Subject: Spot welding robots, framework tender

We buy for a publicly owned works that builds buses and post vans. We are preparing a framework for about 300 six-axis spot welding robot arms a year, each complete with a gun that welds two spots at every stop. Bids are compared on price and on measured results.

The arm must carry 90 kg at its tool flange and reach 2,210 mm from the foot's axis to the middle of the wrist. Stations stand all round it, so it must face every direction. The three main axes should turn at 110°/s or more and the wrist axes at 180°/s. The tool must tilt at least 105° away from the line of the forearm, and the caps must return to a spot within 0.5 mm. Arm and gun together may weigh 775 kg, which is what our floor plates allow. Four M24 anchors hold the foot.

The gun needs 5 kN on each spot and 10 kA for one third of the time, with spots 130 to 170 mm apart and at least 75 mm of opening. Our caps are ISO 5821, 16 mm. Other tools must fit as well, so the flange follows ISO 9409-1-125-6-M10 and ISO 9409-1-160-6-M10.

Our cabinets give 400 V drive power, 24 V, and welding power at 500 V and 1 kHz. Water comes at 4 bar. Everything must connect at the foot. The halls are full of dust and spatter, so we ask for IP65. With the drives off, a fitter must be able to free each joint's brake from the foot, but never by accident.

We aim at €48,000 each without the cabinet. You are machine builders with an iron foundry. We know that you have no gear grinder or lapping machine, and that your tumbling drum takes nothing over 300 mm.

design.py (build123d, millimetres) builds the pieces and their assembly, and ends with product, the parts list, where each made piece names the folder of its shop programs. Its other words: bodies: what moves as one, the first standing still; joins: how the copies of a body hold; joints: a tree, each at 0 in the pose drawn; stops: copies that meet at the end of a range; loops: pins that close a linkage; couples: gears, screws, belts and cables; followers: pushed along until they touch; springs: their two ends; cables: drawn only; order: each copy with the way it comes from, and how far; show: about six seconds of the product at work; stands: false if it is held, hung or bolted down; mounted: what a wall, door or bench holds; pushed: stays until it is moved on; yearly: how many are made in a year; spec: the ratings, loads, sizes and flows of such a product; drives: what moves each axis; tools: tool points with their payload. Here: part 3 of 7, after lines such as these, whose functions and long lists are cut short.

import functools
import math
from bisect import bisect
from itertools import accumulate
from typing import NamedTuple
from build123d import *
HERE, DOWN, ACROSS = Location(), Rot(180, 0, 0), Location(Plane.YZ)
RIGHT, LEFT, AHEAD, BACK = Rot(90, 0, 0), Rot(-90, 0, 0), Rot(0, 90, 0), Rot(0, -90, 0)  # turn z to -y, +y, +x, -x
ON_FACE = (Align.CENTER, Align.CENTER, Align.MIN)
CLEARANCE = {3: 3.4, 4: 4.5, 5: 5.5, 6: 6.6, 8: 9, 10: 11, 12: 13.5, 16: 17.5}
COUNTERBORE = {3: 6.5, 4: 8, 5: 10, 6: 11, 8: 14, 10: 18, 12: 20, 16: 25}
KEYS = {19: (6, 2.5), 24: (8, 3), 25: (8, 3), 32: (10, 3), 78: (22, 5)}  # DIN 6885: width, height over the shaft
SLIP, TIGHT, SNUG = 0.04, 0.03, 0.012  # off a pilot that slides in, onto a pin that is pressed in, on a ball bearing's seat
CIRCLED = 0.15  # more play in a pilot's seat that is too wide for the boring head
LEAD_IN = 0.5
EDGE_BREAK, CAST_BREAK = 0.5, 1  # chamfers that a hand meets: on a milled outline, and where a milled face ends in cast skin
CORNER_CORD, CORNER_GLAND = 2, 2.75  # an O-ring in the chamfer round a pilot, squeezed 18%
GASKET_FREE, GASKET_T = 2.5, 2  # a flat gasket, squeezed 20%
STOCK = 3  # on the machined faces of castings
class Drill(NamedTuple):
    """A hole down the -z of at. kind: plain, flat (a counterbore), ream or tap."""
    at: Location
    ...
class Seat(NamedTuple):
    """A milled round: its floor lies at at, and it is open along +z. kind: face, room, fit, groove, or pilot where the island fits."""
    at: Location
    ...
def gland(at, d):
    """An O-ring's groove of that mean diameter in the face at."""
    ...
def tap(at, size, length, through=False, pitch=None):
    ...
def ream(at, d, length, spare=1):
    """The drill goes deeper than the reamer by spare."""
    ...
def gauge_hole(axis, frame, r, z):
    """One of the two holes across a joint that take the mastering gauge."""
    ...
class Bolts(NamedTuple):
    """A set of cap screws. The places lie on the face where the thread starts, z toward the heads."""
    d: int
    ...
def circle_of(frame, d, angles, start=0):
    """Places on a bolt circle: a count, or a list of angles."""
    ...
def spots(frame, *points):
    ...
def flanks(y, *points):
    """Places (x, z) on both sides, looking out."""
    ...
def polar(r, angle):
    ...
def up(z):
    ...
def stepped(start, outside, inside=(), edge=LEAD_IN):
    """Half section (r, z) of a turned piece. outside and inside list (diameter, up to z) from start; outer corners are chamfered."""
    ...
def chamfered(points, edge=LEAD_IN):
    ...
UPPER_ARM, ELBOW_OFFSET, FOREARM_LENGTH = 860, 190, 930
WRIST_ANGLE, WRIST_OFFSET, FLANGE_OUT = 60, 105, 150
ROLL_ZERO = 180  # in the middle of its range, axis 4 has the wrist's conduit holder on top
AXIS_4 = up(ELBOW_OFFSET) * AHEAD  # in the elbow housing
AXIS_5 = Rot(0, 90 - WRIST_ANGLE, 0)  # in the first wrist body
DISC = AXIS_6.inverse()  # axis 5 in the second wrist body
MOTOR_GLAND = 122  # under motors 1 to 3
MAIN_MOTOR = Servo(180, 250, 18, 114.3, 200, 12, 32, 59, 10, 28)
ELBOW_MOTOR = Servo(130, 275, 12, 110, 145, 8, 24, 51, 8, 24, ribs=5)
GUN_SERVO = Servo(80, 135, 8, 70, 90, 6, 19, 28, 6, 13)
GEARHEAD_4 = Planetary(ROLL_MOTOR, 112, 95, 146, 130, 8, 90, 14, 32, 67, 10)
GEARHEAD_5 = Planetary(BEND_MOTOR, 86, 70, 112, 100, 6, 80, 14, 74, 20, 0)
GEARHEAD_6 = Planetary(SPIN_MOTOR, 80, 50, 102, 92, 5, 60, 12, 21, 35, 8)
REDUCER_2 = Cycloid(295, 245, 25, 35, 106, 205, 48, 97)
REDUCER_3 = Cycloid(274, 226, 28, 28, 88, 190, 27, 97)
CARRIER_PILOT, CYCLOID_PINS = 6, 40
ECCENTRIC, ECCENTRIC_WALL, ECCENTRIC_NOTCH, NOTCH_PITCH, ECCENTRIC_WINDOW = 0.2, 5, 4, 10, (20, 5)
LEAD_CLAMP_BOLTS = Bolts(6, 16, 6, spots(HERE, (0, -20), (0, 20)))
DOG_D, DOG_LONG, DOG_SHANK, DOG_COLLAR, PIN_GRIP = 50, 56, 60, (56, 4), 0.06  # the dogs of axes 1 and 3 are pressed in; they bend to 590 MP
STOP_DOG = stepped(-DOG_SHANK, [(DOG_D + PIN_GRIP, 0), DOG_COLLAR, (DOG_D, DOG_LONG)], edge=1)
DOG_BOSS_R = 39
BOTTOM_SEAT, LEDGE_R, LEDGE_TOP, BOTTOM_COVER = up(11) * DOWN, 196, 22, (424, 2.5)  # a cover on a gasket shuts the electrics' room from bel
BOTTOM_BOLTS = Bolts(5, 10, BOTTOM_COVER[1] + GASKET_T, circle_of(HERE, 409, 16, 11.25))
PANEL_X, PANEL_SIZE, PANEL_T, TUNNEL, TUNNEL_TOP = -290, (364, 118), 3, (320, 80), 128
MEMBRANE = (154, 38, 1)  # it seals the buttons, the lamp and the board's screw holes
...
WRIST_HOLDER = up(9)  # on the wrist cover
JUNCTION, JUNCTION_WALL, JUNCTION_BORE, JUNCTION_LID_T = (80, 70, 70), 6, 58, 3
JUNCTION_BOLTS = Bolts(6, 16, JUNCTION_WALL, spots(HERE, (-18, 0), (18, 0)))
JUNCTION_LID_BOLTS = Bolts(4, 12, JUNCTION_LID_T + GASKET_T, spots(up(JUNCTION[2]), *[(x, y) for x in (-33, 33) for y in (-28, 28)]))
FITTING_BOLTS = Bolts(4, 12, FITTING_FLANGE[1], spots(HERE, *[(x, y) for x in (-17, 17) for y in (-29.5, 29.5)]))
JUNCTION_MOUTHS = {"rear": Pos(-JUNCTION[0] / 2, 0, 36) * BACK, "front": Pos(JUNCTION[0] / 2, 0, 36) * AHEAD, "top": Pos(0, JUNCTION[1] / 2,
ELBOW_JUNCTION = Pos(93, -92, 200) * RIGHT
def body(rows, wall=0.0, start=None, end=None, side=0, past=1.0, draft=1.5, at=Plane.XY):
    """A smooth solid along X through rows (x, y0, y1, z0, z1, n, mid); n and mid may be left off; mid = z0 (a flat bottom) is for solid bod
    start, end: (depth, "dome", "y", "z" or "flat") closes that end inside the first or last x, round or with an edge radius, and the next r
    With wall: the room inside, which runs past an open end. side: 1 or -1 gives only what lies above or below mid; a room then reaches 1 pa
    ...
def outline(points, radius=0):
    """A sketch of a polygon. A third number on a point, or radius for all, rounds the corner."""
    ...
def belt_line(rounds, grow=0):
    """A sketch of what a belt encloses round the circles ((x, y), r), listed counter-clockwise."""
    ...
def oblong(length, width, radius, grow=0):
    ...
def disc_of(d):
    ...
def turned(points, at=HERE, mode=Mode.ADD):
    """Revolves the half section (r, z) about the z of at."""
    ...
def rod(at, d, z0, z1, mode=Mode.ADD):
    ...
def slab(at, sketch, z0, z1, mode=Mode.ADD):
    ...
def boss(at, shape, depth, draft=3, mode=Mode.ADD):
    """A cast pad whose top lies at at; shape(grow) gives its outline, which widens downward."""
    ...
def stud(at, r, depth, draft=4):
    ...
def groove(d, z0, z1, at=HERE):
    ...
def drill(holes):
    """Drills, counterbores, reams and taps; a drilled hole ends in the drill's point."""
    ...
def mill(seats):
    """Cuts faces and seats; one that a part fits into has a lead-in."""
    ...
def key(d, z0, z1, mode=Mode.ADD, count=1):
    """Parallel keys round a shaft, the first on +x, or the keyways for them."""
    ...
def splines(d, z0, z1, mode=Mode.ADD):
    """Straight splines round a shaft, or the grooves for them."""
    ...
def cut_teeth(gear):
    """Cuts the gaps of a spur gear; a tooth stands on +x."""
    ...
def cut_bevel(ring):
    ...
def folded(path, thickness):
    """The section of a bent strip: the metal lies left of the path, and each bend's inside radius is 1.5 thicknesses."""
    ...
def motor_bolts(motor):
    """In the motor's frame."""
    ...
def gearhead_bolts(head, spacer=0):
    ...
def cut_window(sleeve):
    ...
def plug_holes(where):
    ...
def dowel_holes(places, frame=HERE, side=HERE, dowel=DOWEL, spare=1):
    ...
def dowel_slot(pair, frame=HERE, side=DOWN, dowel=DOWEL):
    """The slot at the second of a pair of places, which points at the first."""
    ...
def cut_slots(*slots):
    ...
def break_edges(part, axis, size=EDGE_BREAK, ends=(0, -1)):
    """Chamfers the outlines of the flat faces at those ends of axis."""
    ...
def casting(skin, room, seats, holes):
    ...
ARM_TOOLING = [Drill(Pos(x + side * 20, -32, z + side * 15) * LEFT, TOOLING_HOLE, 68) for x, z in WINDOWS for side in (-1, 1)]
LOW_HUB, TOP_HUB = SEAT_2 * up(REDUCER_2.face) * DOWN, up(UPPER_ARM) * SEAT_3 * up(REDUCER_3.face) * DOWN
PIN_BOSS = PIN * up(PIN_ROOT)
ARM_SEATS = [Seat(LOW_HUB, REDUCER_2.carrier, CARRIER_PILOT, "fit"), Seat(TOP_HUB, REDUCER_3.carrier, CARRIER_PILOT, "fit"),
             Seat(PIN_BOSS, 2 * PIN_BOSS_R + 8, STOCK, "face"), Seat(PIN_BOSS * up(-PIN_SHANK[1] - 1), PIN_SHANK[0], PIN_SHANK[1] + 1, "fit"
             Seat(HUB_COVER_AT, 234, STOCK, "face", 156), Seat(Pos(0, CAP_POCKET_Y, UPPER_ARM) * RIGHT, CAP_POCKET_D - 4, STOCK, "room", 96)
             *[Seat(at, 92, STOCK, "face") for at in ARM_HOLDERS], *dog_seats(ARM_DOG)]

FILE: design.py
ARM_HOLES = [*CARRIER_2.clear(SEAT_2, 77), *CARRIER_3.clear(up(UPPER_ARM) * SEAT_3), *HUB_COVER_BOLTS.tapped(HUB_COVER_AT), *[h for at in ARM_HOLDERS for h in HOLDER_BOLTS.tapped(at)],
             *plug_holes("arm"), gauge_hole(2, RIGHT, LOW_HUB_R - 1, 115), gauge_hole(3, up(UPPER_ARM) * RIGHT, TOP_HUB_R, 135)]


@functools.cache
def upper_arm_skin():
    with BuildPart() as skin:
        add(body(ARM_ROWS, at=ALONG_ARM))
        turned([(0, LOW_SKIRT - 4), (EAR_R + 7, LOW_SKIRT - 4, 6), (EAR_R + 11, 0), (0, 0)], LEFT, Mode.SUBTRACT)  # room for the reducers' flanges
        turned([(0, TOP_SKIRT - 4), (BARREL_R + 6, TOP_SKIRT - 4, 6), (BARREL_R + 10, 0), (0, 0)], up(UPPER_ARM) * LEFT, Mode.SUBTRACT)
        turned([(0, HUB_FACE), (LOW_HUB_R - 3, HUB_FACE, 24), (LOW_HUB_R, ARM_PARTING), (LOW_HUB_R - 2, LOW_SKIRT, 3), (0, LOW_SKIRT)], LEFT * Rot(0, 0, 90))
        turned([(0, HUB_FACE), (TOP_HUB_R - 4, HUB_FACE, 24), (TOP_HUB_R, ARM_PARTING), (TOP_HUB_R - 2, TOP_SKIRT, 3), (0, TOP_SKIRT)], up(UPPER_ARM) * LEFT * Rot(0, 0, -90))
        fin = [Pos(0, y, 0) * RIGHT * belt_line(HUB_FIN, grow) for y, grow in ((-190, -1.5), (ARM_PARTING, 0), (-144, -0.3))]
        loft(fin, ruled=True)
        boss(Pos(0, POCKET_FLOOR, 0) * RIGHT, lambda grow: belt_line(POCKET, grow), -40, -16, Mode.SUBTRACT)
        stud(PIN_BOSS * up(STOCK), PIN_BOSS_R, ARM_PARTING - PIN_BOSS_Y + STOCK, 1.5)
        add(body(PIN_BLEND, at=ALONG_ARM))
        for at, size in PLATES.values():
            boss(at, lambda grow: oblong(*size, 1, grow), 5)
        turned([(0, -86), (DOG_BOSS_R - 4, -86), (DOG_BOSS_R + 1, ARM_PARTING - ARM_DOG.position.Y), (DOG_BOSS_R - 1, STOCK), (0, STOCK)], ARM_DOG)
        for at in ARM_HOLDERS:
            boss(at * up(STOCK), lambda grow: oblong(*HOLDER_FOOT[:2], 8, grow), 20, 8)
    return skin.part


@functools.cache
def upper_arm_room():
    with BuildPart() as room:
        add(body(ARM_ROOM, start=(14, "flat"), end=(14, "flat"), at=ALONG_ARM))
        for z, unit, skirt, r in ((0, REDUCER_2, LOW_SKIRT, EAR_R + 9), (UPPER_ARM, REDUCER_3, TOP_SKIRT, BARREL_R + 8)):  # the walls round the hubs
            turned([(0, ARM_FACE), (unit.body / 2 + 16, ARM_FACE), (unit.body / 2 + 16, skirt - 18), (r + 14, skirt - 18, 12), (r + 14, 0), (0, 0)], up(z) * LEFT, Mode.SUBTRACT)
        rod(ARM_DOG, 2 * DOG_BOSS_R + 4, -DOG_SHANK - 12, 0, Mode.SUBTRACT)
        for at in BUFFER_FACES:
            rod(at, BUFFER[0] + 30, 0, 32, Mode.SUBTRACT)
        for x, z in WINDOWS:
            boss(Pos(x, ARM_FACE - 20, z) * RIGHT, lambda grow: oblong(WINDOW[1], WINDOW[0], 30, grow), 80, 2)
        for hub, unit in ((LOW_HUB, REDUCER_2), (TOP_HUB, REDUCER_3)):
            turned([(0, STOCK), (unit.carrier / 2 - STOCK, STOCK), (unit.carrier / 2 - STOCK, CARRIER_PILOT), (unit.body / 2 + 3, CARRIER_PILOT, 3), (unit.body / 2 + 5, 70), (0, 70)], hub)
        turned([(0, STOCK), (CAP_POCKET_D / 2 - 1, STOCK), (CAP_POCKET_D / 2 + 1, 60), (0, 60)], Pos(0, CAP_POCKET_Y, UPPER_ARM) * RIGHT)
        turned([(0, -66), (19, -66), (22, STOCK + 1), (0, STOCK + 1)], PIN_BOSS)
    return room.part


def make_upper_arm():
    return casting(upper_arm_skin(), upper_arm_room(), ARM_SEATS, ARM_HOLES + ARM_TOOLING)


NOSE, WALL_3 = AXIS_4 * up(NOSE_X), Pos(0, WALL_3_Y, 0) * LEFT
ELBOW_SEATS = [Seat(SEAT_3, REDUCER_3.rim + 4, 32, "face", 208), Seat(SEAT_3 * up(-REDUCER_3.spigot - 2), REDUCER_3.body, REDUCER_3.spigot + 2, "fit", 190, CORNER_GLAND), Seat(ELBOW_JUNCTION, 112, STOCK + 2, "face"),
               *[Seat(LID_3 * Pos(Vector(MOTOR_3_XY) * share), d, deep, "face", hole) for share, d, deep, hole in ((0, 202, 8, 130), (0.5, 188, 22, 90), (1, 183, 22, 90))], Seat(WALL_3 * up(-BEARING_3[2]), BEARING_3[1] - SNUG, BEARING_3[2], "fit"),
               Seat(NOSE, 170, STOCK, "face", 110), Seat(NOSE * up(-NOSE_SEAL[2] - 0.5), NOSE_SEAL[1], NOSE_SEAL[2] + 0.5, "fit", 94),
               Seat(AXIS_4 * up(FRONT_CONE - TAPER[2]), TAPER[1] - TIGHT, NOSE_X - NOSE_SEAL[2] - 0.5 - FRONT_CONE + TAPER[2], "fit", 88),
               Seat(LID_4, 214, TAIL_STOCK + 1, "face", 160), Seat(LID_4 * Pos(*MOTOR_4_XY), 210, TAIL_STOCK + 1, "face", 60), Seat(AXIS_4 * up(REAR_CONE + TAPER[2]) * DOWN, TAPER[1] - TIGHT, REAR_CONE + TAPER[2] - WALL_4_X, "fit", 88),
               Seat(Pos(-5, 5, PAD_TOP), 150, STOCK, "face")]
ELBOW_HOLES = [*CASE_3.tapped(SEAT_3), *LID_3_BOLTS.tapped(LID_3), *dowel_holes(LID_3_DOWELS, LID_3), *LID_4_BOLTS.tapped(LID_4), *dowel_holes(LID_4_DOWELS, LID_4), *POST_BOLTS.tapped(), *JUNCTION_BOLTS.tapped(ELBOW_JUNCTION),
               *[Drill(WALL_3 * at, *GREASE_WAY) for at in GREASE_WAYS], gauge_hole(3, RIGHT, BARREL_R, 50), gauge_hole(4, AXIS_4, 80, NOSE_X - 10)]


@functools.cache
def elbow_housing_skin():
    with BuildPart() as skin:
        add(body(HEAD_ROWS, draft=0))
        turned([(0, SEAT_3.position.Y - STOCK), (BARREL_R - 1, SEAT_3.position.Y - STOCK, 4), (BARREL_R, -22, 20), (100, 10, 30), (97, LID_3_Y + STOCK), (0, LID_3_Y + STOCK)], LEFT * Rot(0, 0, 90))
        boss(LID_3 * up(STOCK), lambda grow: belt_line([((0, 0), 94), (MOTOR_3_XY, 78)], grow), 62 + STOCK, 1.5)
        loft([at * belt_line([((0, 0), 96), (MOTOR_4_XY, 66)]) for at in (LID_4 * up(TAIL_STOCK), LID_4 * up(-75.5) * Rot(1, 0, 0))], ruled=True)
        boss(up(PAD_TOP + STOCK), lambda grow: belt_line([((-36, 0), 30), ((22, 0), 30)], grow), 40, 8)
        boss(ELBOW_JUNCTION * up(STOCK), lambda grow: oblong(66, 56, 14, grow), 30, 5)
        for angle, side in STOP_LUGS:
            rounds = [((x, side * (STOP_SLEEVE_D / 2 + y)), r) for (x, y), r in STOP_LUG[::side]]
            loft([Pos(0, y, 0) * RIGHT * Rot(0, 0, angle) * belt_line(rounds, grow) for y, grow in ((STOP_LUG_Y[0], -1.3), (0, 0), (STOP_LUG_Y[1], -0.2))], ruled=True)
    return skin.part


@functools.cache
def elbow_housing_room():
    with BuildPart() as room:
        cup = TAPER[1] / 2 - STOCK
        turned(HEAD_ROOM, AXIS_4)
        rod(HERE, 2 * BARREL_R, 0, HEAD_FLOOR, Mode.SUBTRACT)
        turned([(0, TAIL_X - 40), (86, TAIL_X - 40), (86, WALL_4_X, 3), (cup, WALL_4_X), (cup, REAR_CONE + TAPER[2] - STOCK), (56, REAR_CONE + TAPER[2] - STOCK), (52, 10), (52, 70), (56, FRONT_CONE - TAPER[2] + STOCK),
                (cup, FRONT_CONE - TAPER[2] + STOCK), (cup, NOSE_X + 40), (0, NOSE_X + 40)], AXIS_4)
        rod(LID_4 * Pos(*MOTOR_4_XY), 84, -66, 40)
        turned([(0, -100), (REDUCER_3.body / 2 - STOCK, -100), (REDUCER_3.body / 2 - STOCK, -31, 3), (20, -31), (20, WALL_3_Y), (84, WALL_3_Y, 8), (84, 46), (74, 60), (74, LID_3_Y + 40), (0, LID_3_Y + 40)], LEFT)
        rod(LID_3 * Pos(*MOTOR_3_XY), 100, -48, 40)
        slab(RIGHT, belt_line([((0, 0), 60), ((42, 94), 28), ((-14, 88), 28)]), -52, -WALL_3_Y)
    return room.part


def make_elbow_housing():
    return casting(elbow_housing_skin(), elbow_housing_room(), ELBOW_SEATS, ELBOW_HOLES)


WRIST_BACK = Pos(WRIST_FACE, 0, 0) * BACK
GEARHEAD_5_DEEP = GEARHEAD_5_X + SPACER_T - WRIST_FACE

WRIST_1_SEATS = [Seat(WRIST_BACK, COLLAR_D + 8, STOCK, "face", 100), Seat(WRIST_BACK * up(-GEARHEAD_5_DEEP), WRIST_PILOT + CIRCLED, GEARHEAD_5_DEEP, "fit", 50, CORNER_GLAND), Seat(Pos(PINION_5_X[0], 0, 0) * BACK, GEARHEAD_5.pilot, 33, "fit", 44, CORNER_GLAND),
                 Seat(HATCH, 160, STOCK, "face", 104), Seat(HATCH * up(-5), HATCH_D + CIRCLED, 5, "fit", 86, CORNER_GLAND),
                 Seat(AXIS_5 * up(RIM_5), 2 * DISC_R + 6, 8, "face", 190), Seat(AXIS_5 * up(RIM_5 - SEAL_5[2]), SEAL_5[1], SEAL_5[2], "fit", 184), Seat(AXIS_5 * up(6), 100, STOCK, "face", 50),
                 Seat(AXIS_5 * up(ROLLER_5_Z), 124, 8, "pilot", ROLLER[0] - 0.02), Seat(AXIS_5 * up(-40), SLEEVE_BORE, 46, "fit", 30)]
WRIST_1_HOLES = [*WRIST_BOLTS._replace(places=[p * DOWN for p in WRIST_BOLTS.places]).tapped(FROM_FOREARM), *dowel_holes(WRIST_DOWEL, FROM_FOREARM, DOWN), *gearhead_bolts(GEARHEAD_5, SPACER_T).tapped(DRIVE_5),
                 *[Drill(at, LEAD_HOLE, 42) for at in LEAD_HOLES], *HATCH_BOLTS.tapped(HATCH), *[Drill(AXIS_5 * p * DOWN, CLEARANCE[INNER_5.d], INNER_5.grip + 1) for p in INNER_5.places],
                 *[h for h in INNER_5.clear(AXIS_5, 50) if h.kind == "flat"], *plug_holes("wrist"), GAUGE_5]


@functools.cache
def first_wrist_body_skin():
    with BuildPart() as skin:
        add(body(WRIST_ROWS, draft=0))
        turned([(0, -54), (DISC_R - 25, -54, 30), (DISC_R, -36, 22), (DISC_R, RIM_5 + STOCK), (0, RIM_5 + STOCK)], AXIS_5)
        turned([(0, -24), (72, -24), (COLLAR_D / 2, -20, 3), (COLLAR_D / 2, STOCK), (0, STOCK)], WRIST_BACK)
        stud(HATCH * up(STOCK), 75, 50, 2)
        stud(GAUGE_5.at, 8, 8)
    return skin.part


@functools.cache
def first_wrist_body_room():
    with BuildPart() as room:
        turned([(0, -80), (HATCH_D / 2 + 4, -80), (HATCH_D / 2 + 4, -26), (HATCH_D / 2 - 2, -18), (HATCH_D / 2 - 2, 30), (0, 30)], HATCH)  # the leads' room behind the hatch
        rod(AXIS_5, 300, TROUGH_FLOOR - 7, 100, Mode.SUBTRACT)
        turned([(0, 55), (32, 55), (39, 87), (46, 87), (46, 106), (90, 106), (90, 130), (0, 130)], BACK, Mode.SUBTRACT)  # the wall round the pinion
        rod(HATCH, HATCH_D - 4, -12, 30)
        turned([(0, -45), (SLEEVE_BORE / 2 - STOCK, -45), (SLEEVE_BORE / 2 - STOCK, 6 + STOCK), (ROLLER[0] / 2 + STOCK, 6 + STOCK), (ROLLER[0] / 2 + STOCK, ROLLER_5_Z + STOCK), (56, ROLLER_5_Z + STOCK),
                (58, TROUGH_FLOOR, 3), (DISC_R - 15, TROUGH_FLOOR, 3), (DISC_R - 7.5, -18), (DISC_R - 7.5, 40), (0, 40)], AXIS_5)  # the bevel ring's trough
        turned([(0, 62), (25, 62), (33, 94), (37, 94), (37, 131), (60, 131), (60, 175), (0, 175)], BACK)
    return room.part


def make_first_wrist_body():
    return casting(first_wrist_body_skin(), first_wrist_body_room(), WRIST_1_SEATS, WRIST_1_HOLES)


WRIST_2_SEATS = [Seat(UNDER_DRUM, 2 * DRUM_R + 38, STOCK, "face", 120), Seat(UNDER_DRUM * Pos(MOTOR_6_OUT - 10, 0, 0), 150, STOCK, "face"), Seat(up(SEAL_6_TOP) * DOWN, SEAL_6[1], SEAL_6_TOP - GEAR_CEILING, "fit", 60),
                 Seat(DRIVE_6 * DOWN, GEARHEAD_6.flange + 8, STOCK + 2, "face", 40), ECCENTRIC_6.seat(), Seat(IDLER_PIN_AT * up(DRIVE_6_Z), 28, STOCK + 2, "face"),
                 Seat(IDLER_AT * up(IDLER_FACE) * DOWN, 49, 3), Seat(IDLER_PIN_AT * up(IDLER_FACE + 18) * DOWN, IDLER_JOURNAL, 18, "fit", mouth=CORNER_GLAND),
                 Seat(DISC * up(JOINT_5) * DOWN, 2 * DISC_R + 6, STOCK, "face", 140), Seat(DISC * up(ROLLER_5_Z + ROLLER[2] + 0.5) * DOWN, ROLLER[1] + CIRCLED, ROLLER_5_Z + ROLLER[2] + 0.5 - JOINT_5, "fit", 112)]
WRIST_2_HOLES = [*RIM_BOLTS.tapped(DISC), *OUTER_6.tapped(UNDER_DRUM), *LID_6_BOLTS.tapped(UNDER_DRUM), *dowel_holes(LID_6_DOWELS, UNDER_DRUM), *gearhead_bolts(GEARHEAD_6).tapped(DRIVE_6),
                 Drill(GROMMET * up(30), GROMMET_D, 50), *plug_holes("drum"), ECCENTRIC_6.lock_hole(), gauge_hole(5, DISC, DISC_R, JOINT_5 + 5)]


@functools.cache
def second_wrist_body_skin():
    with BuildPart() as skin:
        turned([(0, JOINT_5 - STOCK), (DISC_R, JOINT_5 - STOCK), (DISC_R, 23, 6), (78, 33, 20), (66, 70), (63, WRIST_OFFSET), (0, WRIST_OFFSET)], DISC)
        turned([(0, DRUM_LOW - STOCK), (DRUM_R, DRUM_LOW - STOCK), (DRUM_R - 1, 75, 5), (81, 82, 6), (80, 100, 8), (66, 106, 10), (64, FLANGE_OUT), (0, FLANGE_OUT)])
        with Locations((0, 0, FLANGE_OUT)):
            Sphere(67)
        with Locations(DOME_AT):
            Sphere(DOME_R)
        with BuildPart(mode=Mode.PRIVATE) as step:
            Sphere(DOME_R + DOME_BOSS[1])
            rod(BACK, DOME_BOSS[0], DOME_R / 2, 2 * DOME_R, Mode.INTERSECT)
        add(DOME_BOSS_AT * AHEAD * step.part)
        slab(GEAR_ARM, belt_line(GEAR_ARM_OUTLINE), DRUM_LOW - STOCK, DRIVE_6_Z + STOCK)
    return skin.part


@functools.cache
def second_wrist_body_room():
    with BuildPart() as room:
        with Locations(DOME_AT):
            Sphere(DOME_R - DOME_WALL)
        rod(DISC, 300, 0, 30, Mode.SUBTRACT)
        with Locations((0, 0, FLANGE_OUT)):
            Sphere(59)
        turned([(0, -25), (ROLLER[1] / 2 - STOCK, -25), (ROLLER[1] / 2 - STOCK, 17), (66, 17), (66, 27), (57, 70), (55, WRIST_OFFSET), (0, WRIST_OFFSET)], DISC)
        turned([(0, 25), (68, 25), (68, GEAR_CEILING), (SEAL_6[1] / 2 - STOCK, GEAR_CEILING), (SEAL_6[1] / 2 - STOCK, SEAL_6_TOP + 3), (56, SEAL_6_TOP + 6), (56, FLANGE_OUT), (0, FLANGE_OUT)])
        slab(GEAR_ARM, belt_line([((IDLER_OUT - 10, 0), 39), ((MOTOR_6_OUT, 0), 28)]), 25, GEAR_CEILING)
        rod(GEAR_ARM * Pos(MOTOR_6_OUT, 0, 0), GEARHEAD_6.pilot - 2 * STOCK, 80, DRIVE_6_Z + 25)
    return room.part


def make_second_wrist_body():
    with BuildPart() as part:
        add(casting(second_wrist_body_skin(), second_wrist_body_room(), WRIST_2_SEATS, WRIST_2_HOLES))
        cut_window(ECCENTRIC_6)
        for axis in (Axis.Z, DISC.z_axis):
            break_edges(part, axis, CAST_BREAK, [0])
    return part.part


# ---------------------------------------------------------------- gears

def spur_gear(blank, gear, keyed=0, keys=1, splined=0, holes=()):
    ends = min(z for _, z in blank), max(z for _, z in blank)
    with BuildPart() as part:
        turned(blank)
        cut_teeth(gear)
        if keyed:
            key(keyed, *ends, Mode.SUBTRACT, keys)
        if splined:
            splines(splined, *ends, Mode.SUBTRACT)
        drill(holes)
    return part.part


def round_piece(profile, holes=()):
    with BuildPart() as part:
        turned(profile)
        drill(holes)
    return part.part


WHEEL_1_HOLES = WHEEL_1_BOLTS.clear(sink=WHEEL_1.z1 - WHEEL_1_BOLTS.grip)
WHEEL_6_HOLES = WHEEL_6_BOLTS.clear(sink=WHEEL_6.z1 - ROLLER_6_TOP - WHEEL_6_BOLTS.grip)
PINION_5_HOLES = PINION_5_BOLTS.clear()
RING_5_HOLES = RIM_BOLTS.clear() + OUTER_5.tapped()


def make_centre_gear():
    return spur_gear(WHEEL_1_BLANK, WHEEL_1, holes=WHEEL_1_HOLES)


def make_axis_1_pinion():
    return spur_gear(PINION_1_BLANK, PINION_1, MAIN_MOTOR.shaft)


def make_axis_3_gear():
    return spur_gear(WHEEL_3_BLANK, WHEEL_3, BEARING_3[0])


def make_axis_3_pinion():
    return spur_gear(PINION_3_BLANK, PINION_3, ELBOW_MOTOR.shaft)


def make_axis_4_gear():
    return spur_gear(WHEEL_4_BLANK, WHEEL_4, WHEEL_4_BORE, len(KEYSEATS))


def make_axis_4_pinion():
    return spur_gear(PINION_4_BLANK, PINION_4, splined=GEARHEAD_4.shaft)


def make_axis_6_gear():
    return spur_gear(WHEEL_6_BLANK, WHEEL_6, holes=WHEEL_6_HOLES)


def make_idler_gear():
    return spur_gear(IDLER_BLANK, IDLER)


def make_axis_6_pinion():
    return spur_gear(PINION_6_BLANK, PINION_6, splined=GEARHEAD_6.shaft)


def make_bevel_pinion():
    with BuildPart() as part:
        turned(PINION_5_BLANK)
        groove(*PINION_5_NECK)
        cut_bevel(False)
        drill(PINION_5_HOLES)
    return part.part


def make_bevel_ring_gear():
    with BuildPart() as part:
        turned(RING_5_BLANK)
        cut_bevel(True)
        drill(RING_5_HOLES)
    return part.part


# ---------------------------------------------------------------- base fittings

def flat_piece(shape, thickness, cut=(), holes=()):
    """A piece of sheet; cut lists the round holes (x, y, diameter) that the laser makes."""
    with BuildPart() as part:
        slab(HERE, shape, 0, thickness)
        for x, y, d in cut:
            rod(Pos(x, y), d, 0, thickness, Mode.SUBTRACT)
        drill(holes)
    return part.part


def cut_for(bolts, frame=HERE):
    return [((frame * p).position.X, (frame * p).position.Y, CLEARANCE[bolts.d]) for p in bolts.places]


PANEL_CUT = [*cut_for(PANEL_BOLTS), *cut_for(WATER_BOLTS), *cut_for(BATTERY_BOLTS), *[(x, y, d + 0.4) for x, y, d in (*SOCKETS.values(), (*KEY_SWITCH_AT, KEY_SWITCH_D))],
             *[(BOARD_AT[0] + x, BOARD_AT[1] + y, BUTTON_HOLE) for x, y in [*BUTTONS, LAMP_AT]]]
PANEL_HOLES = [tap(Pos(*BOARD_AT) * Pos(x, y, PANEL_T), 3, PANEL_T, True) for x, y in BOARD_HOLES] + MOTOR_SOCKET_BOLTS.tapped(MOTOR_SOCKET * up(PANEL_T), PANEL_T)
BOARD_BOLTS = Bolts(3, 14, BOARD_GAP + BOARD_T, [p * DOWN for p in spots(Pos(*BOARD_AT, GASKET_T), *BOARD_HOLES)])


def make_connector_panel():
    return flat_piece(oblong(*PANEL_SIZE, 8) - MOTOR_SOCKET * oblong(*MOTOR_SOCKET_HOLE, 2), PANEL_T, PANEL_CUT, PANEL_HOLES)


def make_panel_gasket():
    return flat_piece(oblong(*PANEL_SIZE, 8) - oblong(*TUNNEL, 12), GASKET_FREE, cut_for(PANEL_BOLTS) + cut_for(WATER_BOLTS))


def make_bottom_cover():
    return flat_piece(disc_of(BOTTOM_COVER[0]), BOTTOM_COVER[1], cut_for(BOTTOM_BOLTS))


def make_bottom_gasket():
    return flat_piece(disc_of(BOTTOM_COVER[0]), GASKET_FREE, [(0, 0, 2 * LEDGE_R), *cut_for(BOTTOM_BOLTS)])


WATER_BRACKET_HOLES = [*WATER_BOLTS._replace(grip=WATER_BRACKET_T).clear(), *[Drill(WATER_FLANGE * at, COUNTERBORE[WATER_BOLTS.d], WATER_BRACKET_T + 1) for at in WATER_BOLTS.places],
                       *[Drill(WATER_FLANGE * Pos(x, y), d + 0.4, WATER_BRACKET_T + 1) for x, y, d in (SOCKETS[name] for name in WATER)]]


def make_water_bracket():
    return strip(RIGHT, WATER_BRACKET_PATH, WATER_BRACKET_T, WATER_BRACKET_SPAN, WATER_BRACKET_HOLES)


def make_button_membrane():
    return flat_piece(oblong(*MEMBRANE[:2], 4), MEMBRANE[2])


def make_brake_release_board():
    return flat_piece(oblong(*BOARD_SIZE, 2), BOARD_T, [(*at, 3.2) for at in BOARD_HOLES])


TUBE_HOLES = [Drill(at * DOWN, CLEARANCE[TUBE_BOLTS.d], TUBE_BOLTS.grip + 0.5) for at in TUBE_BOLTS.places]


def make_cable_tube():
    return round_piece(CABLE_TUBE, TUBE_HOLES)


ROCKER_HOLES = [Drill(up(ROCKER_T), ROCKER_PIN[0] + 0.5, ROCKER_T + 1)]


def make_stop_rocker():
    """Tipped either way, it stands on one of its heels."""
    keel, (x, y) = -ROCKER_UP / math.cos(math.radians(ROCKER_TILT)), polar(ROCKER_HEEL, ROCKER_TILT)
    half = [(x, keel + y, 3), *ROCKER_FLANK]
    return flat_piece(outline([(0, keel, ROCKER_UP + 4), *half, *[(-x, y, r) for x, y, r in half[::-1]]]), ROCKER_T, holes=ROCKER_HOLES)


def make_stop_dog():
    return round_piece(STOP_DOG)


# ---------------------------------------------------------------- balancer

CAN_HOLES = FRONT_CAP_BOLTS.clear(up(CAN_Z[1]))
FRONT_CAP_HOLES = [*FRONT_CAP_BOLTS.tapped(), *JACK_BOLTS.tapped(through=FRONT_CAP_Z[1] - FRONT_CAP_Z[0]), Drill(Pos(50, 0, FRONT_CAP_Z[1]), 4, 34)]  # the last is the vent
TRUNNION_SEATS = [Seat(up(-TRUNNION_WIDE / 2 - 0.5), CAN_OD + 0.2, TRUNNION_WIDE + 0.5)]
ROD_HOLES = [tap(DOWN, 16, 30), tap(up(ROD_LONG), 16, 30)]
EYE_HOLES = [tap(Pos(EYE_LONG, 0, 0) * AHEAD, 16, 30)]
PIN_HOLES, PIN_FITS = PIN_KEEPER_BOLTS.tapped(), [PIN_SHANK[0] + PIN_GRIP, EYE_BEARING[0]]
PIN_KEEPER_HOLES = PIN_KEEPER_BOLTS.clear(up(-EYE_BEARING[2] / 2))


def make_balancer_can():
    with BuildPart() as part:
        rod(HERE, CAN_OD, *CAN_Z)
        rod(HERE, CAN_BORE, *CAN_Z, Mode.SUBTRACT)
        drill(CAN_HOLES)
    return part.part


def make_balancer_rear_cap():
    return round_piece(REAR_CAP)


def make_balancer_front_cap():
    return round_piece(FRONT_CAP, FRONT_CAP_HOLES)


def make_trunnion():
    with BuildPart() as part:
        Cylinder(TRUNNION_OD / 2, TRUNNION_WIDE)
        Box(2 * JOURNAL[0], TRUNNION_OD, TRUNNION_WIDE, mode=Mode.INTERSECT)
        turned(stepped(-JOURNAL[1], [(JOURNAL_D, JOURNAL[1])], edge=1), AHEAD)
        mill(TRUNNION_SEATS)
    return part.part


def coil_spring(coil):
    return round_piece(stepped(0, [(coil.outside, SPRING_FITTED)], [(coil.outside - 2 * coil.wire, SPRING_FITTED)], 0))


def make_balancer_spring():
    return coil_spring(OUTER_SPRING)


def make_inner_spring():
    return coil_spring(INNER_SPRING)


def make_spring_plate():
    return round_piece(PISTON)


def make_balancer_rod():
    return round_piece(stepped(0, [(ROD_D, ROD_LONG)], edge=0), ROD_HOLES)


def make_balancer_eye():
    with BuildPart() as part:
        slab(HERE, belt_line([((0, 0), EYE_R), ((EYE_LONG + 10, 0), 20)]), -EYE_T / 2, EYE_T / 2)
        split(bisect_by=Plane.YZ.offset(EYE_LONG), keep=Keep.BOTTOM)
        mill(EYE_SEATS)
        drill(EYE_HOLES)
    return part.part


EYE_SEATS = [Seat(up(-EYE_BEARING[2] / 2), EYE_BEARING[1] - 2 * TIGHT, (EYE_T + EYE_BEARING[2]) / 2, "fit"), Seat(up(-EYE_T / 2 - 0.5), 57, (EYE_T - EYE_BEARING[2]) / 2 + 0.5)]


def make_balancer_pin():
    return round_piece(BALANCER_PIN, PIN_HOLES)


def make_pin_keeper():
    return round_piece(PIN_KEEPER, PIN_KEEPER_HOLES)


# ---------------------------------------------------------------- covers, forearm and wrist

HUB_COVER_HOLES = HUB_COVER_BOLTS.clear(sink=4.5)
WRIST_COVER_HOLES = HATCH_BOLTS.clear(sink=4) + HOLDER_BOLTS.tapped(WRIST_HOLDER)
LID_3_SEATS = [Seat(MOTOR_3 * DOWN * up(-4), ELBOW_MOTOR.pilot, 4, "fit"), Seat(Pos(*MOTOR_3_XY, -0.5), 94, LID_T - 3.5), gland(MOTOR_3 * DOWN, MOTOR_GLAND),
               Seat(up(FLOATING_SEAT[1]) * DOWN, *FLOATING_SEAT, "fit"), Seat(up(FLOATING_SEAT[1] + 1.5) * DOWN, 40, 1.5)]
LID_3_HOLES = [*LID_3_BOLTS.clear(sink=LID_T - LID_3_BOLTS.grip), *dowel_holes(LID_3_DOWELS[:1], side=DOWN), *motor_bolts(ELBOW_MOTOR).tapped(MOTOR_3), *GUARD_BOLTS.tapped(), *plug_holes("lid 3")]
LID_4_SEATS = [ECCENTRIC_4.seat(), Seat(Pos(*MOTOR_4_XY, -0.5), GEARHEAD_4.pilot + 2, LID_T - GEARHEAD_4.nose + 0.5),
               Seat(up(LID_T - TAIL_SEAL[2] - 0.5), TAIL_SEAL[1], TAIL_SEAL[2] + 0.5, "fit"), Seat(up(-0.5), TAIL_SEAL[0] + 6, LID_T - TAIL_SEAL[2])]
LID_4_HOLES = [*LID_4_BOLTS.clear(sink=LID_T - LID_4_BOLTS.grip), *dowel_holes(LID_4_DOWELS[:1], side=DOWN), *gearhead_bolts(GEARHEAD_4).tapped(DRIVE_4), *plug_holes("lid 4"),
               *TAIL_CAP_BOLTS.tapped(up(LID_T)), ECCENTRIC_4.lock_hole()]
LID_3_SLOT, LID_4_SLOT, LID_6_SLOT = (dowel_slot(pair) for pair in (LID_3_DOWELS, LID_4_DOWELS, LID_6_DOWELS))
ON_LID_6 = UNDER_DRUM.inverse()
TAIL_CAP_SEATS = [Seat(up(TAIL_CAP_ROOM[1] - 1), TAIL_CAP_BORE, TAIL_CAP_T - TAIL_CAP_ROOM[1] + 1, "fit"), Seat(up(TAIL_CAP_ROOM[1]) * DOWN, *TAIL_CAP_ROOM), gland(DOWN, TAIL_CAP_GLAND)]
TAIL_CAP_HOLES = TAIL_CAP_BOLTS.clear(sink=TAIL_CAP_T - TAIL_CAP_BOLTS.grip)
LID_6_SEATS = [Seat(LID_6_SEAT, ROLLER[1] + CIRCLED, LID_6_T - LID_6_SEAT.position.Z, "fit"), Seat(up(-0.5), LID_6_BORE, LID_6_SEAT.position.Z + 0.5), gland(LID_6_SEAT, LID_6_GLAND),
               Seat(ON_LID_6 * IDLER_PIN_AT * up(IDLER_PIN_Z[0] - 0.6), IDLER_JOURNAL, DRUM_LOW - IDLER_PIN_Z[0] + 0.6, "fit"), Seat(Pos(MOTOR_6_OUT, 0, 10) * DOWN, 34, 10)]
LID_6_HOLES = [*OUTER_6._replace(grip=LID_6_SEAT.position.Z).clear(), *LID_6_BOLTS.clear(sink=LID_6_T - LID_6_BOLTS.grip), *dowel_holes(LID_6_DOWELS[:1], side=DOWN), *plug_holes("lid 6"), gauge_hole(6, ON_LID_6, DRUM_R, DRUM_LOW - 5)]
IDLER_PIN_HOLES = IDLER_BOLT.tapped() + [Drill(at, 2.5, 3) for at in circle_of(up(IDLER_PIN_Z[1]), 13, 2)]  # for a pin spanner

SPINDLE_HOLES = [gauge_hole(4, Rot(0, 0, -ROLL_ZERO), SPINDLE_D / 2, sum(SPINDLE_FLANGE) / 2)]
FOREARM_BOSS_HOLES = [tap(up(FOREARM_BOSS[1]), 8, FOREARM_BOSS[1], True)]
COLLAR_BOLTS = WRIST_BOLTS._replace(places=[p * DOWN for p in WRIST_BOLTS.places])
COLLAR_HOLES = [*[h for h in COLLAR_BOLTS.clear(sink=53) if h.kind == "flat"], *[Drill(p, CLEARANCE[WRIST_BOLTS.d], WRIST_BOLTS.grip + 0.5) for p in WRIST_BOLTS.places], *dowel_holes(WRIST_DOWEL, spare=0)]
TOOL_FLANGE_HOLES = [*[tap(p * DOWN, 10, FLANGE_T, True) for d in FLANGE_CIRCLES for p in circle_of(HERE, d, 6, 30)], *[ream(p * DOWN, TOOL_DOWEL[0], FLANGE_T + 1) for p in TOOL_DOWEL_AT + circle_of(HERE, FLANGE_CIRCLES[1], 1, 180)], *CENTRING_BOLTS.tapped(),
                     *FLANGE_BOLTS.clear(sink=ROLLER_6_Z - FLANGE_BOLTS.grip), *[Drill(p * DOWN, CLEARANCE[BUSHING_BOLTS.d], BUSHING_BOLTS.grip + 0.5) for p in BUSHING_BOLTS.places], *[Drill(at, 12, 24) for at in FLANGE_WINDOWS],
                     gauge_hole(6, HERE, FLANGE_D / 2, FLANGE_T / 2)]


def lid(rounds, seats, holes, slot):
    with BuildPart() as part:
        slab(HERE, belt_line(rounds), 0, LID_T)
        break_edges(part, Axis.Z)
        mill(seats)
        drill(holes)
        cut_slots(slot)
    return part.part


def arm_plate(name):
    return flat_piece(oblong(*PLATES[name][1], 4, -1), PLATE_T)


def make_rating_plate():
    return arm_plate("rating")


def make_label_plate():
    return arm_plate("label")


def make_hub_cover():
    return round_piece(HUB_COVER, HUB_COVER_HOLES)


def make_axis_3_gear_cover():
    return lid(LID_3_OUTLINE, LID_3_SEATS, LID_3_HOLES, LID_3_SLOT)


def make_axis_4_gear_cover():
    with BuildPart() as part:
        add(lid(LID_4_OUTLINE, LID_4_SEATS, LID_4_HOLES, LID_4_SLOT))
        cut_window(ECCENTRIC_4)
    return part.part


def make_tail_cap():
    with BuildPart() as part:
        slab(HERE, oblong(*TAIL_CAP), 0, TAIL_CAP_T)
        mill(TAIL_CAP_SEATS)
        drill(TAIL_CAP_HOLES)
    return part.part


def key_outline():
    with BuildSketch() as sketch:
        SlotOverall(KEY_LONG, KEYS[WHEEL_4_BORE][0])
    return sketch.sketch


def make_forearm_spindle():
    with BuildPart() as part:
        turned(SPINDLE)
        groove(*SPINDLE_RELIEF)
        for at in KEYSEATS:
            slab(at, key_outline(), KEY_FLOOR, WHEEL_4_BORE, Mode.SUBTRACT)
        drill(SPINDLE_HOLES)
    return part.part


def make_forearm_tube():
    return round_piece(stepped(TUBE_X[0], [(TUBE_D, TUBE_X[1])], [(TUBE_IN, TUBE_X[1])], 0))


def make_forearm_boss():
    return round_piece(stepped(0, [FOREARM_BOSS]), FOREARM_BOSS_HOLES)


def make_forearm_collar():
    return round_piece(COLLAR, COLLAR_HOLES)


def gearhead_flange(head):
    with BuildSketch() as sketch:
        Rectangle(head.body + 2, head.body + 2, rotation=45)
        Circle(head.flange / 2, mode=Mode.INTERSECT)
    return sketch.sketch


def make_mesh_spacer():
    return flat_piece(gearhead_flange(GEARHEAD_5), SPACER_T, [(0, 0, GEARHEAD_5.pilot + 0.4), *cut_for(gearhead_bolts(GEARHEAD_5))])


def make_cable_sleeve():
    return round_piece(SLEEVE)


def make_wrist_cover():
    return round_piece(WRIST_COVER, WRIST_COVER_HOLES)


def lid_6_outline():
    with BuildSketch() as shape:
        add(belt_line(GEAR_ARM_OUTLINE))
        Circle(DRUM_R)
        fillet(shape.vertices().filter_by_position(Axis.X, DRUM_R / 2, DRUM_R - 1), 10)
    return shape.sketch


def make_axis_6_gear_cover():
    with BuildPart() as part:
        slab(HERE, lid_6_outline(), 0, LID_6_T)
        break_edges(part, Axis.Z)
        mill(LID_6_SEATS)
        drill(LID_6_HOLES)
        cut_slots(LID_6_SLOT)
    return part.part


def make_idler_pin():
    with BuildPart() as part:
        turned(IDLER_PIN)
        groove(*IDLER_RACE, Pos(ECCENTRIC, 0, 0))
        drill(IDLER_PIN_HOLES)
    return part.part


def eccentric_features(sleeve):
    """The turned half section of a reducer's sleeve, chamfered below for an O-ring; its bore; and the places of its notches."""
    head, r, inner = sleeve.head, (sleeve.d - SLIP) / 2, sleeve.head.pilot / 2 - 1
    return (chamfered([(inner, -head.nose), (r - CORNER_GLAND, -head.nose), (r, CORNER_GLAND - head.nose), (r, 0), (inner, 0)]),
            Seat(Pos(ECCENTRIC, 0, -head.nose - 0.5), head.pilot, head.nose + 0.5, "fit", head.pilot - 30, CORNER_GLAND), circle_of(up(-ECCENTRIC_NOTCH), sleeve.d + 1.5, round(math.pi * sleeve.d / NOTCH_PITCH)))


def eccentric_sleeve(sleeve):
    blank, bore, notches = eccentric_features(sleeve)
    with BuildPart() as part:
        turned(blank)
        mill([bore])
        for at in notches:
            rod(at, ECCENTRIC_NOTCH, 0, ECCENTRIC_NOTCH, Mode.SUBTRACT)
    return part.part


def make_axis_4_eccentric():
    return eccentric_sleeve(ECCENTRIC_4)


def make_axis_6_eccentric():
    return eccentric_sleeve(ECCENTRIC_6)


def make_tool_flange():
    return round_piece(TOOL_FLANGE, TOOL_FLANGE_HOLES)


def make_centring_ring():
    """It lies 0.1 under the flange's face, so that the tool seats on the flange."""
    return round_piece(stepped(0.1, [(WIDE_BORE - SLIP, CENTRING_RING_T)], [(FLANGE_BORE, CENTRING_RING_T)]), CENTRING_BOLTS.clear(sink=CENTRING_RING_T - CENTRING_BOLTS.grip))


BUSHING_D, BUSHING_TOP, BUSHING_SPLIT = BUSHING[0] - 0.5, BUSHING[2] - BUSHING_SEAL[1], Plane.YZ.offset(0.15)
BUSHING_HALF_HOLES = [Drill(Pos(*at, BUSHING_TOP), BUSHING_HOLE, BUSHING[2] - BUSHING[1]) for at in BUSHING_HOLES] + BUSHING_BOLTS.tapped()[:1]


def make_cable_bushing_half():
    with BuildPart() as part:
        turned(stepped(BUSHING[1], [(BUSHING_D, BUSHING_TOP)]))
        split(bisect_by=BUSHING_SPLIT)
        drill(BUSHING_HALF_HOLES)
    return part.part


# ---------------------------------------------------------------- bent sheet and dress

def strip(frame, path, thickness, span, holes):
    with BuildPart() as part:
        slab(frame, folded(path, thickness), *span)
        drill(holes)
    return part.part


GUARD_CUT = [(GUARD_WIDE[1], 45), (GUARD_WIDE[0] + GUARD_TIP, GUARD_PATH[-1][1])]  # its slanted edge: (y, z)
GUARD_HOLES = GUARD_BOLTS.clear()
POST_HOLES = POST_BOLTS.clear() + [h for bolts in (TRAY_BOLTS, RAIL_BOLTS) for h in bolts._replace(grip=POST_T).clear()]
TRAY_HOLES = TRAY_BOLTS.clear()
RAIL_HOLES = RAIL_BOLTS._replace(grip=RAIL_BOLTS.grip - POST_T).clear(up(POST_T), RAIL[1] + POST_T - RAIL_BOLTS.grip) + RETRACTOR_BOLTS.tapped(RETRACTOR)


def make_motor_guard():
    with BuildPart() as part:
        add(strip(RIGHT, GUARD_PATH, GUARD_T, (-GUARD_WIDE[1], -GUARD_WIDE[0]), GUARD_HOLES))
        slab(ACROSS, outline([*GUARD_CUT, (GUARD_WIDE[1], GUARD_PATH[-1][1])]), 0, 60, Mode.SUBTRACT)
    return part.part


def make_tray_post():
    return strip(ACROSS, POST_PATH, POST_T, POST_X, POST_HOLES)


def make_cable_tray():
    with BuildPart() as part:
        add(strip(RIGHT, TRAY_PATH, TRAY_T, (-TRAY_Y[1], -TRAY_Y[0]), TRAY_HOLES))
        slab(ACROSS, outline([*[(y, TRAY_Z) for y in TRAY_Y], *[(y, TRAY_Z + TRAY_LIP, TRAY_CORNER) for y in TRAY_Y[::-1]]]), *TRAY_X, Mode.INTERSECT)
    return part.part


def block(low, high, mode=Mode.ADD):
    with Locations(low):
        Box(*(b - a for a, b in zip(low, high)), align=Align.MIN, mode=mode)


def bar(low, high, holes):
    with BuildPart() as part:
        block(low, high)
        drill(holes)
    return part.part


def make_conduit_rail():
    return bar((RAIL_X[0], RAIL_Y - RAIL[0] / 2, TRAY_Z), (RAIL_X[1], RAIL_Y + RAIL[0] / 2, TRAY_Z + RAIL[1]), RAIL_HOLES)


JUNCTION_WIDE = JUNCTION_BORE + 1
JUNCTION_ROOM = [Pos(side * (JUNCTION[0] - JUNCTION[1]) / 2, 0, JUNCTION_WALL) for side in (-1, 1)]  # the middles of its round ends
JUNCTION_SEATS = [Seat(at * up(-32), JUNCTION_BORE, 32, "fit", mouth=CORNER_GLAND if name == "rear" else LEAD_IN) for name, at in JUNCTION_MOUTHS.items()]
JUNCTION_HOLES = JUNCTION_BOLTS.clear() + JUNCTION_LID_BOLTS.tapped() + FITTING_BOLTS.tapped(JUNCTION_MOUTHS["rear"])


def junction_room():
    return belt_line([(tuple(at.position)[:2], JUNCTION_WIDE / 2) for at in JUNCTION_ROOM])


def make_junction_box():
    with BuildPart() as part:
        Box(*JUNCTION, align=ON_FACE)
        slab(HERE, junction_room(), JUNCTION_WALL, JUNCTION[2], Mode.SUBTRACT)
        mill(JUNCTION_SEATS)
        drill(JUNCTION_HOLES)
    return part.part


def make_junction_gasket():
    return flat_piece(oblong(*JUNCTION[:2], 2) - junction_room(), GASKET_FREE, cut_for(JUNCTION_LID_BOLTS))


def make_junction_lid():
    return flat_piece(oblong(*JUNCTION[:2], 2), JUNCTION_LID_T, cut_for(JUNCTION_LID_BOLTS))


# ---------------------------------------------------------------- gun

SIDES = (-1, 1)
CHEEKS = [Pos(0, y, 0) * RIGHT for y in (-CHEEK_Y, CHEEK_Y + CHEEK_T)]
INSULATORS = [Pos(0, y, 0) * RIGHT for y in (INSULATOR_T - CHEEK_Y, CHEEK_Y)]
JAWS = [Pos(0, side * JAW_Y, 0) for side in SIDES]
HEADS = [Pos(THROAT, side * JAW_Y, CYLINDER_TOP) for side in SIDES]
ON_CHEEK = CHEEKS[0].inverse()
ADAPTER_SEATS = [Seat(up(-ADAPTER_T - 0.5), 60, ADAPTER_T + 6.5)]
ADAPTER_HOLES = [*GUN_BOLTS.clear(sink=ADAPTER_T - GUN_BOLTS.grip), *CHEEK_TOP.tapped(), *LEAD_CLAMP_BOLTS.tapped(LEAD_CLAMP)]
ADAPTER_SLOT = dowel_slot([HERE, *TOOL_DOWEL_AT], side=HERE, dowel=TOOL_DOWEL)
CHEEK_CLEAR = [h for bolts in (CHEEK_TOP, CHEEK_TRANSFORMER) for h in bolts.clear(ON_CHEEK)[:len(bolts.places) // 2]]
CHEEK_HOLES = [*FRONT_BOLTS.tapped(ON_CHEEK)[:len(FRONT_BOLTS.places) // 2], *MANIFOLD_BOLTS.tapped(ON_CHEEK * MANIFOLD_FRAME, CHEEK_T), *[ream(Pos(*at, CHEEK_T), SLEEVE_D, CHEEK_T + 1) for at in SLEEVE_SPOTS],
               *dowel_holes(FRONT_DOWELS[:2], ON_CHEEK, spare=0)]
FRONT_HOLES = [*FRONT_BOLTS.clear(sink=FRONT_T - FRONT_BOLTS.grip), *dowel_holes(FRONT_DOWELS[::2], side=DOWN), *[tap(at, 6, 10) for at in FRONT_SPARES],
               *[h for at in HEADS for h in CYLINDER_BOLTS.clear(at, FRONT_T - CYLINDER_BOLTS.grip) + dowel_holes(CYLINDER_DOWELS[:1], at, DOWN)]]
CHEEK_SLOTS, CYLINDER_SLOTS = [dowel_slot(FRONT_DOWELS[k:k + 2]) for k in (0, 2)], [dowel_slot(CYLINDER_DOWELS, at) for at in HEADS]


def water_port(at, length=ELBOW_THREAD[2] + 2):
    return tap(at, ELBOW_THREAD[0], length, pitch=ELBOW_THREAD[1])


SHANK = up(JAW_BORE_Z) * AHEAD  # in the arm; its x points down
SHANK_BACK, SHANK_SIDE, SHANK_TOP = up(SHANK_X[0]) * DOWN, Pos(0, -SHANK_D / 2, SHANK_FEED_X) * RIGHT, Pos(-SHANK_D / 2, 0, THROAT) * BACK
JAW_SEATS = [Seat(at, SLEEVE_D, SLEEVE_SEAT, "fit") for at in flanks(JAW_T / 2 - SLEEVE_SEAT, *SLEEVE_SPOTS)]
JAW_HOLES = [*JAW_BOLTS.tapped(JAWS[0].inverse(), JAW_T - 2 * SLEEVE_SEAT)[:len(SLEEVE_SPOTS)], *BUS_BOLTS.tapped()[2:], ream(SHANK * up(50), SHANK_D, 51 - SHANK_X[0]),
             Drill(SHANK * SHANK_SIDE * up((JAW_T - SHANK_D) / 2), 18, 12), ream(SHANK_DOWEL * up(10), DOWEL[0], 6), *[h for at in HOSE_CLIPS for h in HOSE_CLIP_BOLT.tapped(at)],
             *SHANK_BOLTS.clear(sink=(JAW_T + JAW_SLIT) / 2 - SHANK_BOLTS.grip), *SHANK_BOLTS.tapped(through=(JAW_T - JAW_SLIT) / 2)]
BUS_HOLES = BUS_BOLTS.clear()
LOWER_SHANK = stepped(SHANK_X[0], [(SHANK_D, SHANK_X[1])], [(WATER_WAY, SHANK_X[1])], 0)
LOWER_SHANK_HOLES = [Drill(SHANK_TOP, 20, SHANK_D / 2 - SHANK_FLAT, "flat"), Drill(SHANK_TOP, LOWER_SPIGOT[0], SHANK_D / 2 - SHANK_FLAT + LOWER_SPIGOT[1], "flat"),
                     Drill(SHANK_TOP, BAFFLE_WELL[0], SHANK_D / 2 + BAFFLE_WELL[1], "flat"), ream(SHANK.inverse() * SHANK_DOWEL * up(6), DOWEL[0], 7, 0),
                     water_port(SHANK_BACK, LOWER_TUBE[0] - SHANK_X[0] + TUBE_COLLAR + 2), water_port(SHANK_SIDE), water_port(up(SHANK_X[1]))]
HOLDER_FEED, HOLDER_RETURN, HOLDER_SEAT = Pos(0, -HOLDER_BLOCK[1] / 2, -32) * RIGHT, Pos(0, HOLDER_BLOCK[1] / 2, -47) * LEFT, up(-HOLDER_BLOCK[2]) * DOWN
HOLDER_HOLES = [tap(HERE, ROD_STUD[0], ROD_STUD[1] + HOLDER_TOP - ROD_END + 3), Drill(HOLDER_SEAT, *UPPER_SPIGOT, "flat"), water_port(HOLDER_SEAT * up(-UPPER_SPIGOT[1]), 18)._replace(depth=22),
                *[h for at in (HOLDER_FEED, HOLDER_RETURN) for h in (water_port(at), Drill(at, 5, HOLDER_BLOCK[1] / 2))], *SHUNT_BOLTS.tapped()]
OUTLET_PORTS = [Pos(x, -MANIFOLD[1] / 2, GALLERY_Z) * RIGHT for x in OUTLETS]
VALVE_PORT, GALLERY_END = Pos(VALVE_X, MANIFOLD[1] / 2, GALLERY_Z) * LEFT, Pos(-MANIFOLD[0] / 2, GALLERY_Y, GALLERY_Z) * BACK
MANIFOLD_HOLES = [tap(at, PORT[0], PORT[2] + 2, pitch=PORT[1])._replace(depth=depth) for at, depth in [(GALLERY_END, 124), (VALVE_PORT, 22), *[(p, 18) for p in OUTLET_PORTS]]] + MANIFOLD_BOLTS.clear()
BELT_CASE_SEATS = [Seat(up(11) * DOWN, 44, 11, "fit"), Seat(GUN_MOTOR * up(4) * DOWN, GUN_SERVO.pilot + 1, 4), Seat(GUN_MOTOR * up(11) * DOWN, 44, 7)]  # the motor shifts 0.3 each way on its screws to set the belt
BELT_CASE_HOLES = [*BELT_CASE_BOLTS.clear(sink=BELT_CASE[2] - BELT_CASE_BOLTS.grip), *motor_bolts(GUN_SERVO).tapped(GUN_MOTOR), *BELT_LID_BOLTS.tapped()]


def make_gun_adapter():
    with BuildPart() as part:
        slab(HERE, oblong(*ADAPTER_SIZE, 20), -ADAPTER_T, 0)
        turned(stepped(-1, [(FLANGE_BORE - SLIP, 6)]))
        mill(ADAPTER_SEATS)
        drill(ADAPTER_HOLES)
        cut_slots(ADAPTER_SLOT)
    return part.part


def make_gun_side_plate():
    with BuildPart() as part:
        add(flat_piece(outline(CHEEK_OUTLINE, CHEEK_CORNER), CHEEK_T, CHEEK_WINDOWS))
        chamfer(part.edges().filter_by(Plane.XY), EDGE_BREAK)
        drill(CHEEK_HOLES + CHEEK_CLEAR)
    return part.part


def make_gun_front_plate():
    with BuildPart() as part:
        block((FRONT_X, -FRONT_WIDE / 2, FRONT_Z[0]), (FRONT_X + FRONT_T, FRONT_WIDE / 2, FRONT_Z[1]))
        break_edges(part, Axis.X)
        drill(FRONT_HOLES)
        cut_slots(*CHEEK_SLOTS, *CYLINDER_SLOTS)
    return part.part


def make_arm_insulator():
    return flat_piece(outline(INSULATOR, 4), INSULATOR_T, [(*at, SLEEVE_D + 0.5) for at in SLEEVE_SPOTS])


def make_insulating_bush():
    return round_piece(INSULATING_BUSH)


def make_electrode_arm():
    with BuildPart() as part:
        slab(RIGHT, outline(JAW_OUTLINE), -JAW_T / 2, JAW_T / 2)
        break_edges(part, Axis.Y)
        block((SHANK_X[0], -JAW_SLIT / 2, JAW_FOOT), (SHANK_X[1], JAW_SLIT / 2, JAW_BORE_Z), Mode.SUBTRACT)
        mill(JAW_SEATS)
        drill(JAW_HOLES)
    return part.part


def make_bus_bar():
    return bar((REAR_POLE[0] - BUS_T, -JAW_T / 2, BUS_Z[0]), (REAR_POLE[0], JAW_T / 2, BUS_Z[1]), BUS_HOLES)


def make_lower_shank():
    return round_piece(LOWER_SHANK, LOWER_SHANK_HOLES)


def make_water_baffle():
    """The adapter shuts its foot in."""
    foot, blade, shoulder = BAFFLE_WELL[0] / 2 - 0.1, WATER_WAY / 2 - 0.1, SHANK_FLAT - LOWER_SPIGOT[1] + 0.3
    half = [(foot, -BAFFLE_WELL[1]), (foot, shoulder), (blade, shoulder), (blade, BAFFLE_TOP)]
    return flat_piece(outline(half + [(-x, y) for x, y in half[::-1]]), BAFFLE_T, [(0, 0, WATER_TUBE[0] + 0.2)])


def make_cap_adapter():
    return round_piece(CAP_ADAPTER)


def make_electrode_holder():
    return bar((HOLDER_BACK, -HOLDER_BLOCK[1] / 2, -HOLDER_BLOCK[2]), (HOLDER_BACK + HOLDER_BLOCK[0], HOLDER_BLOCK[1] / 2, 0), HOLDER_HOLES)


def make_upper_shank():
    return round_piece(UPPER_SHANK)
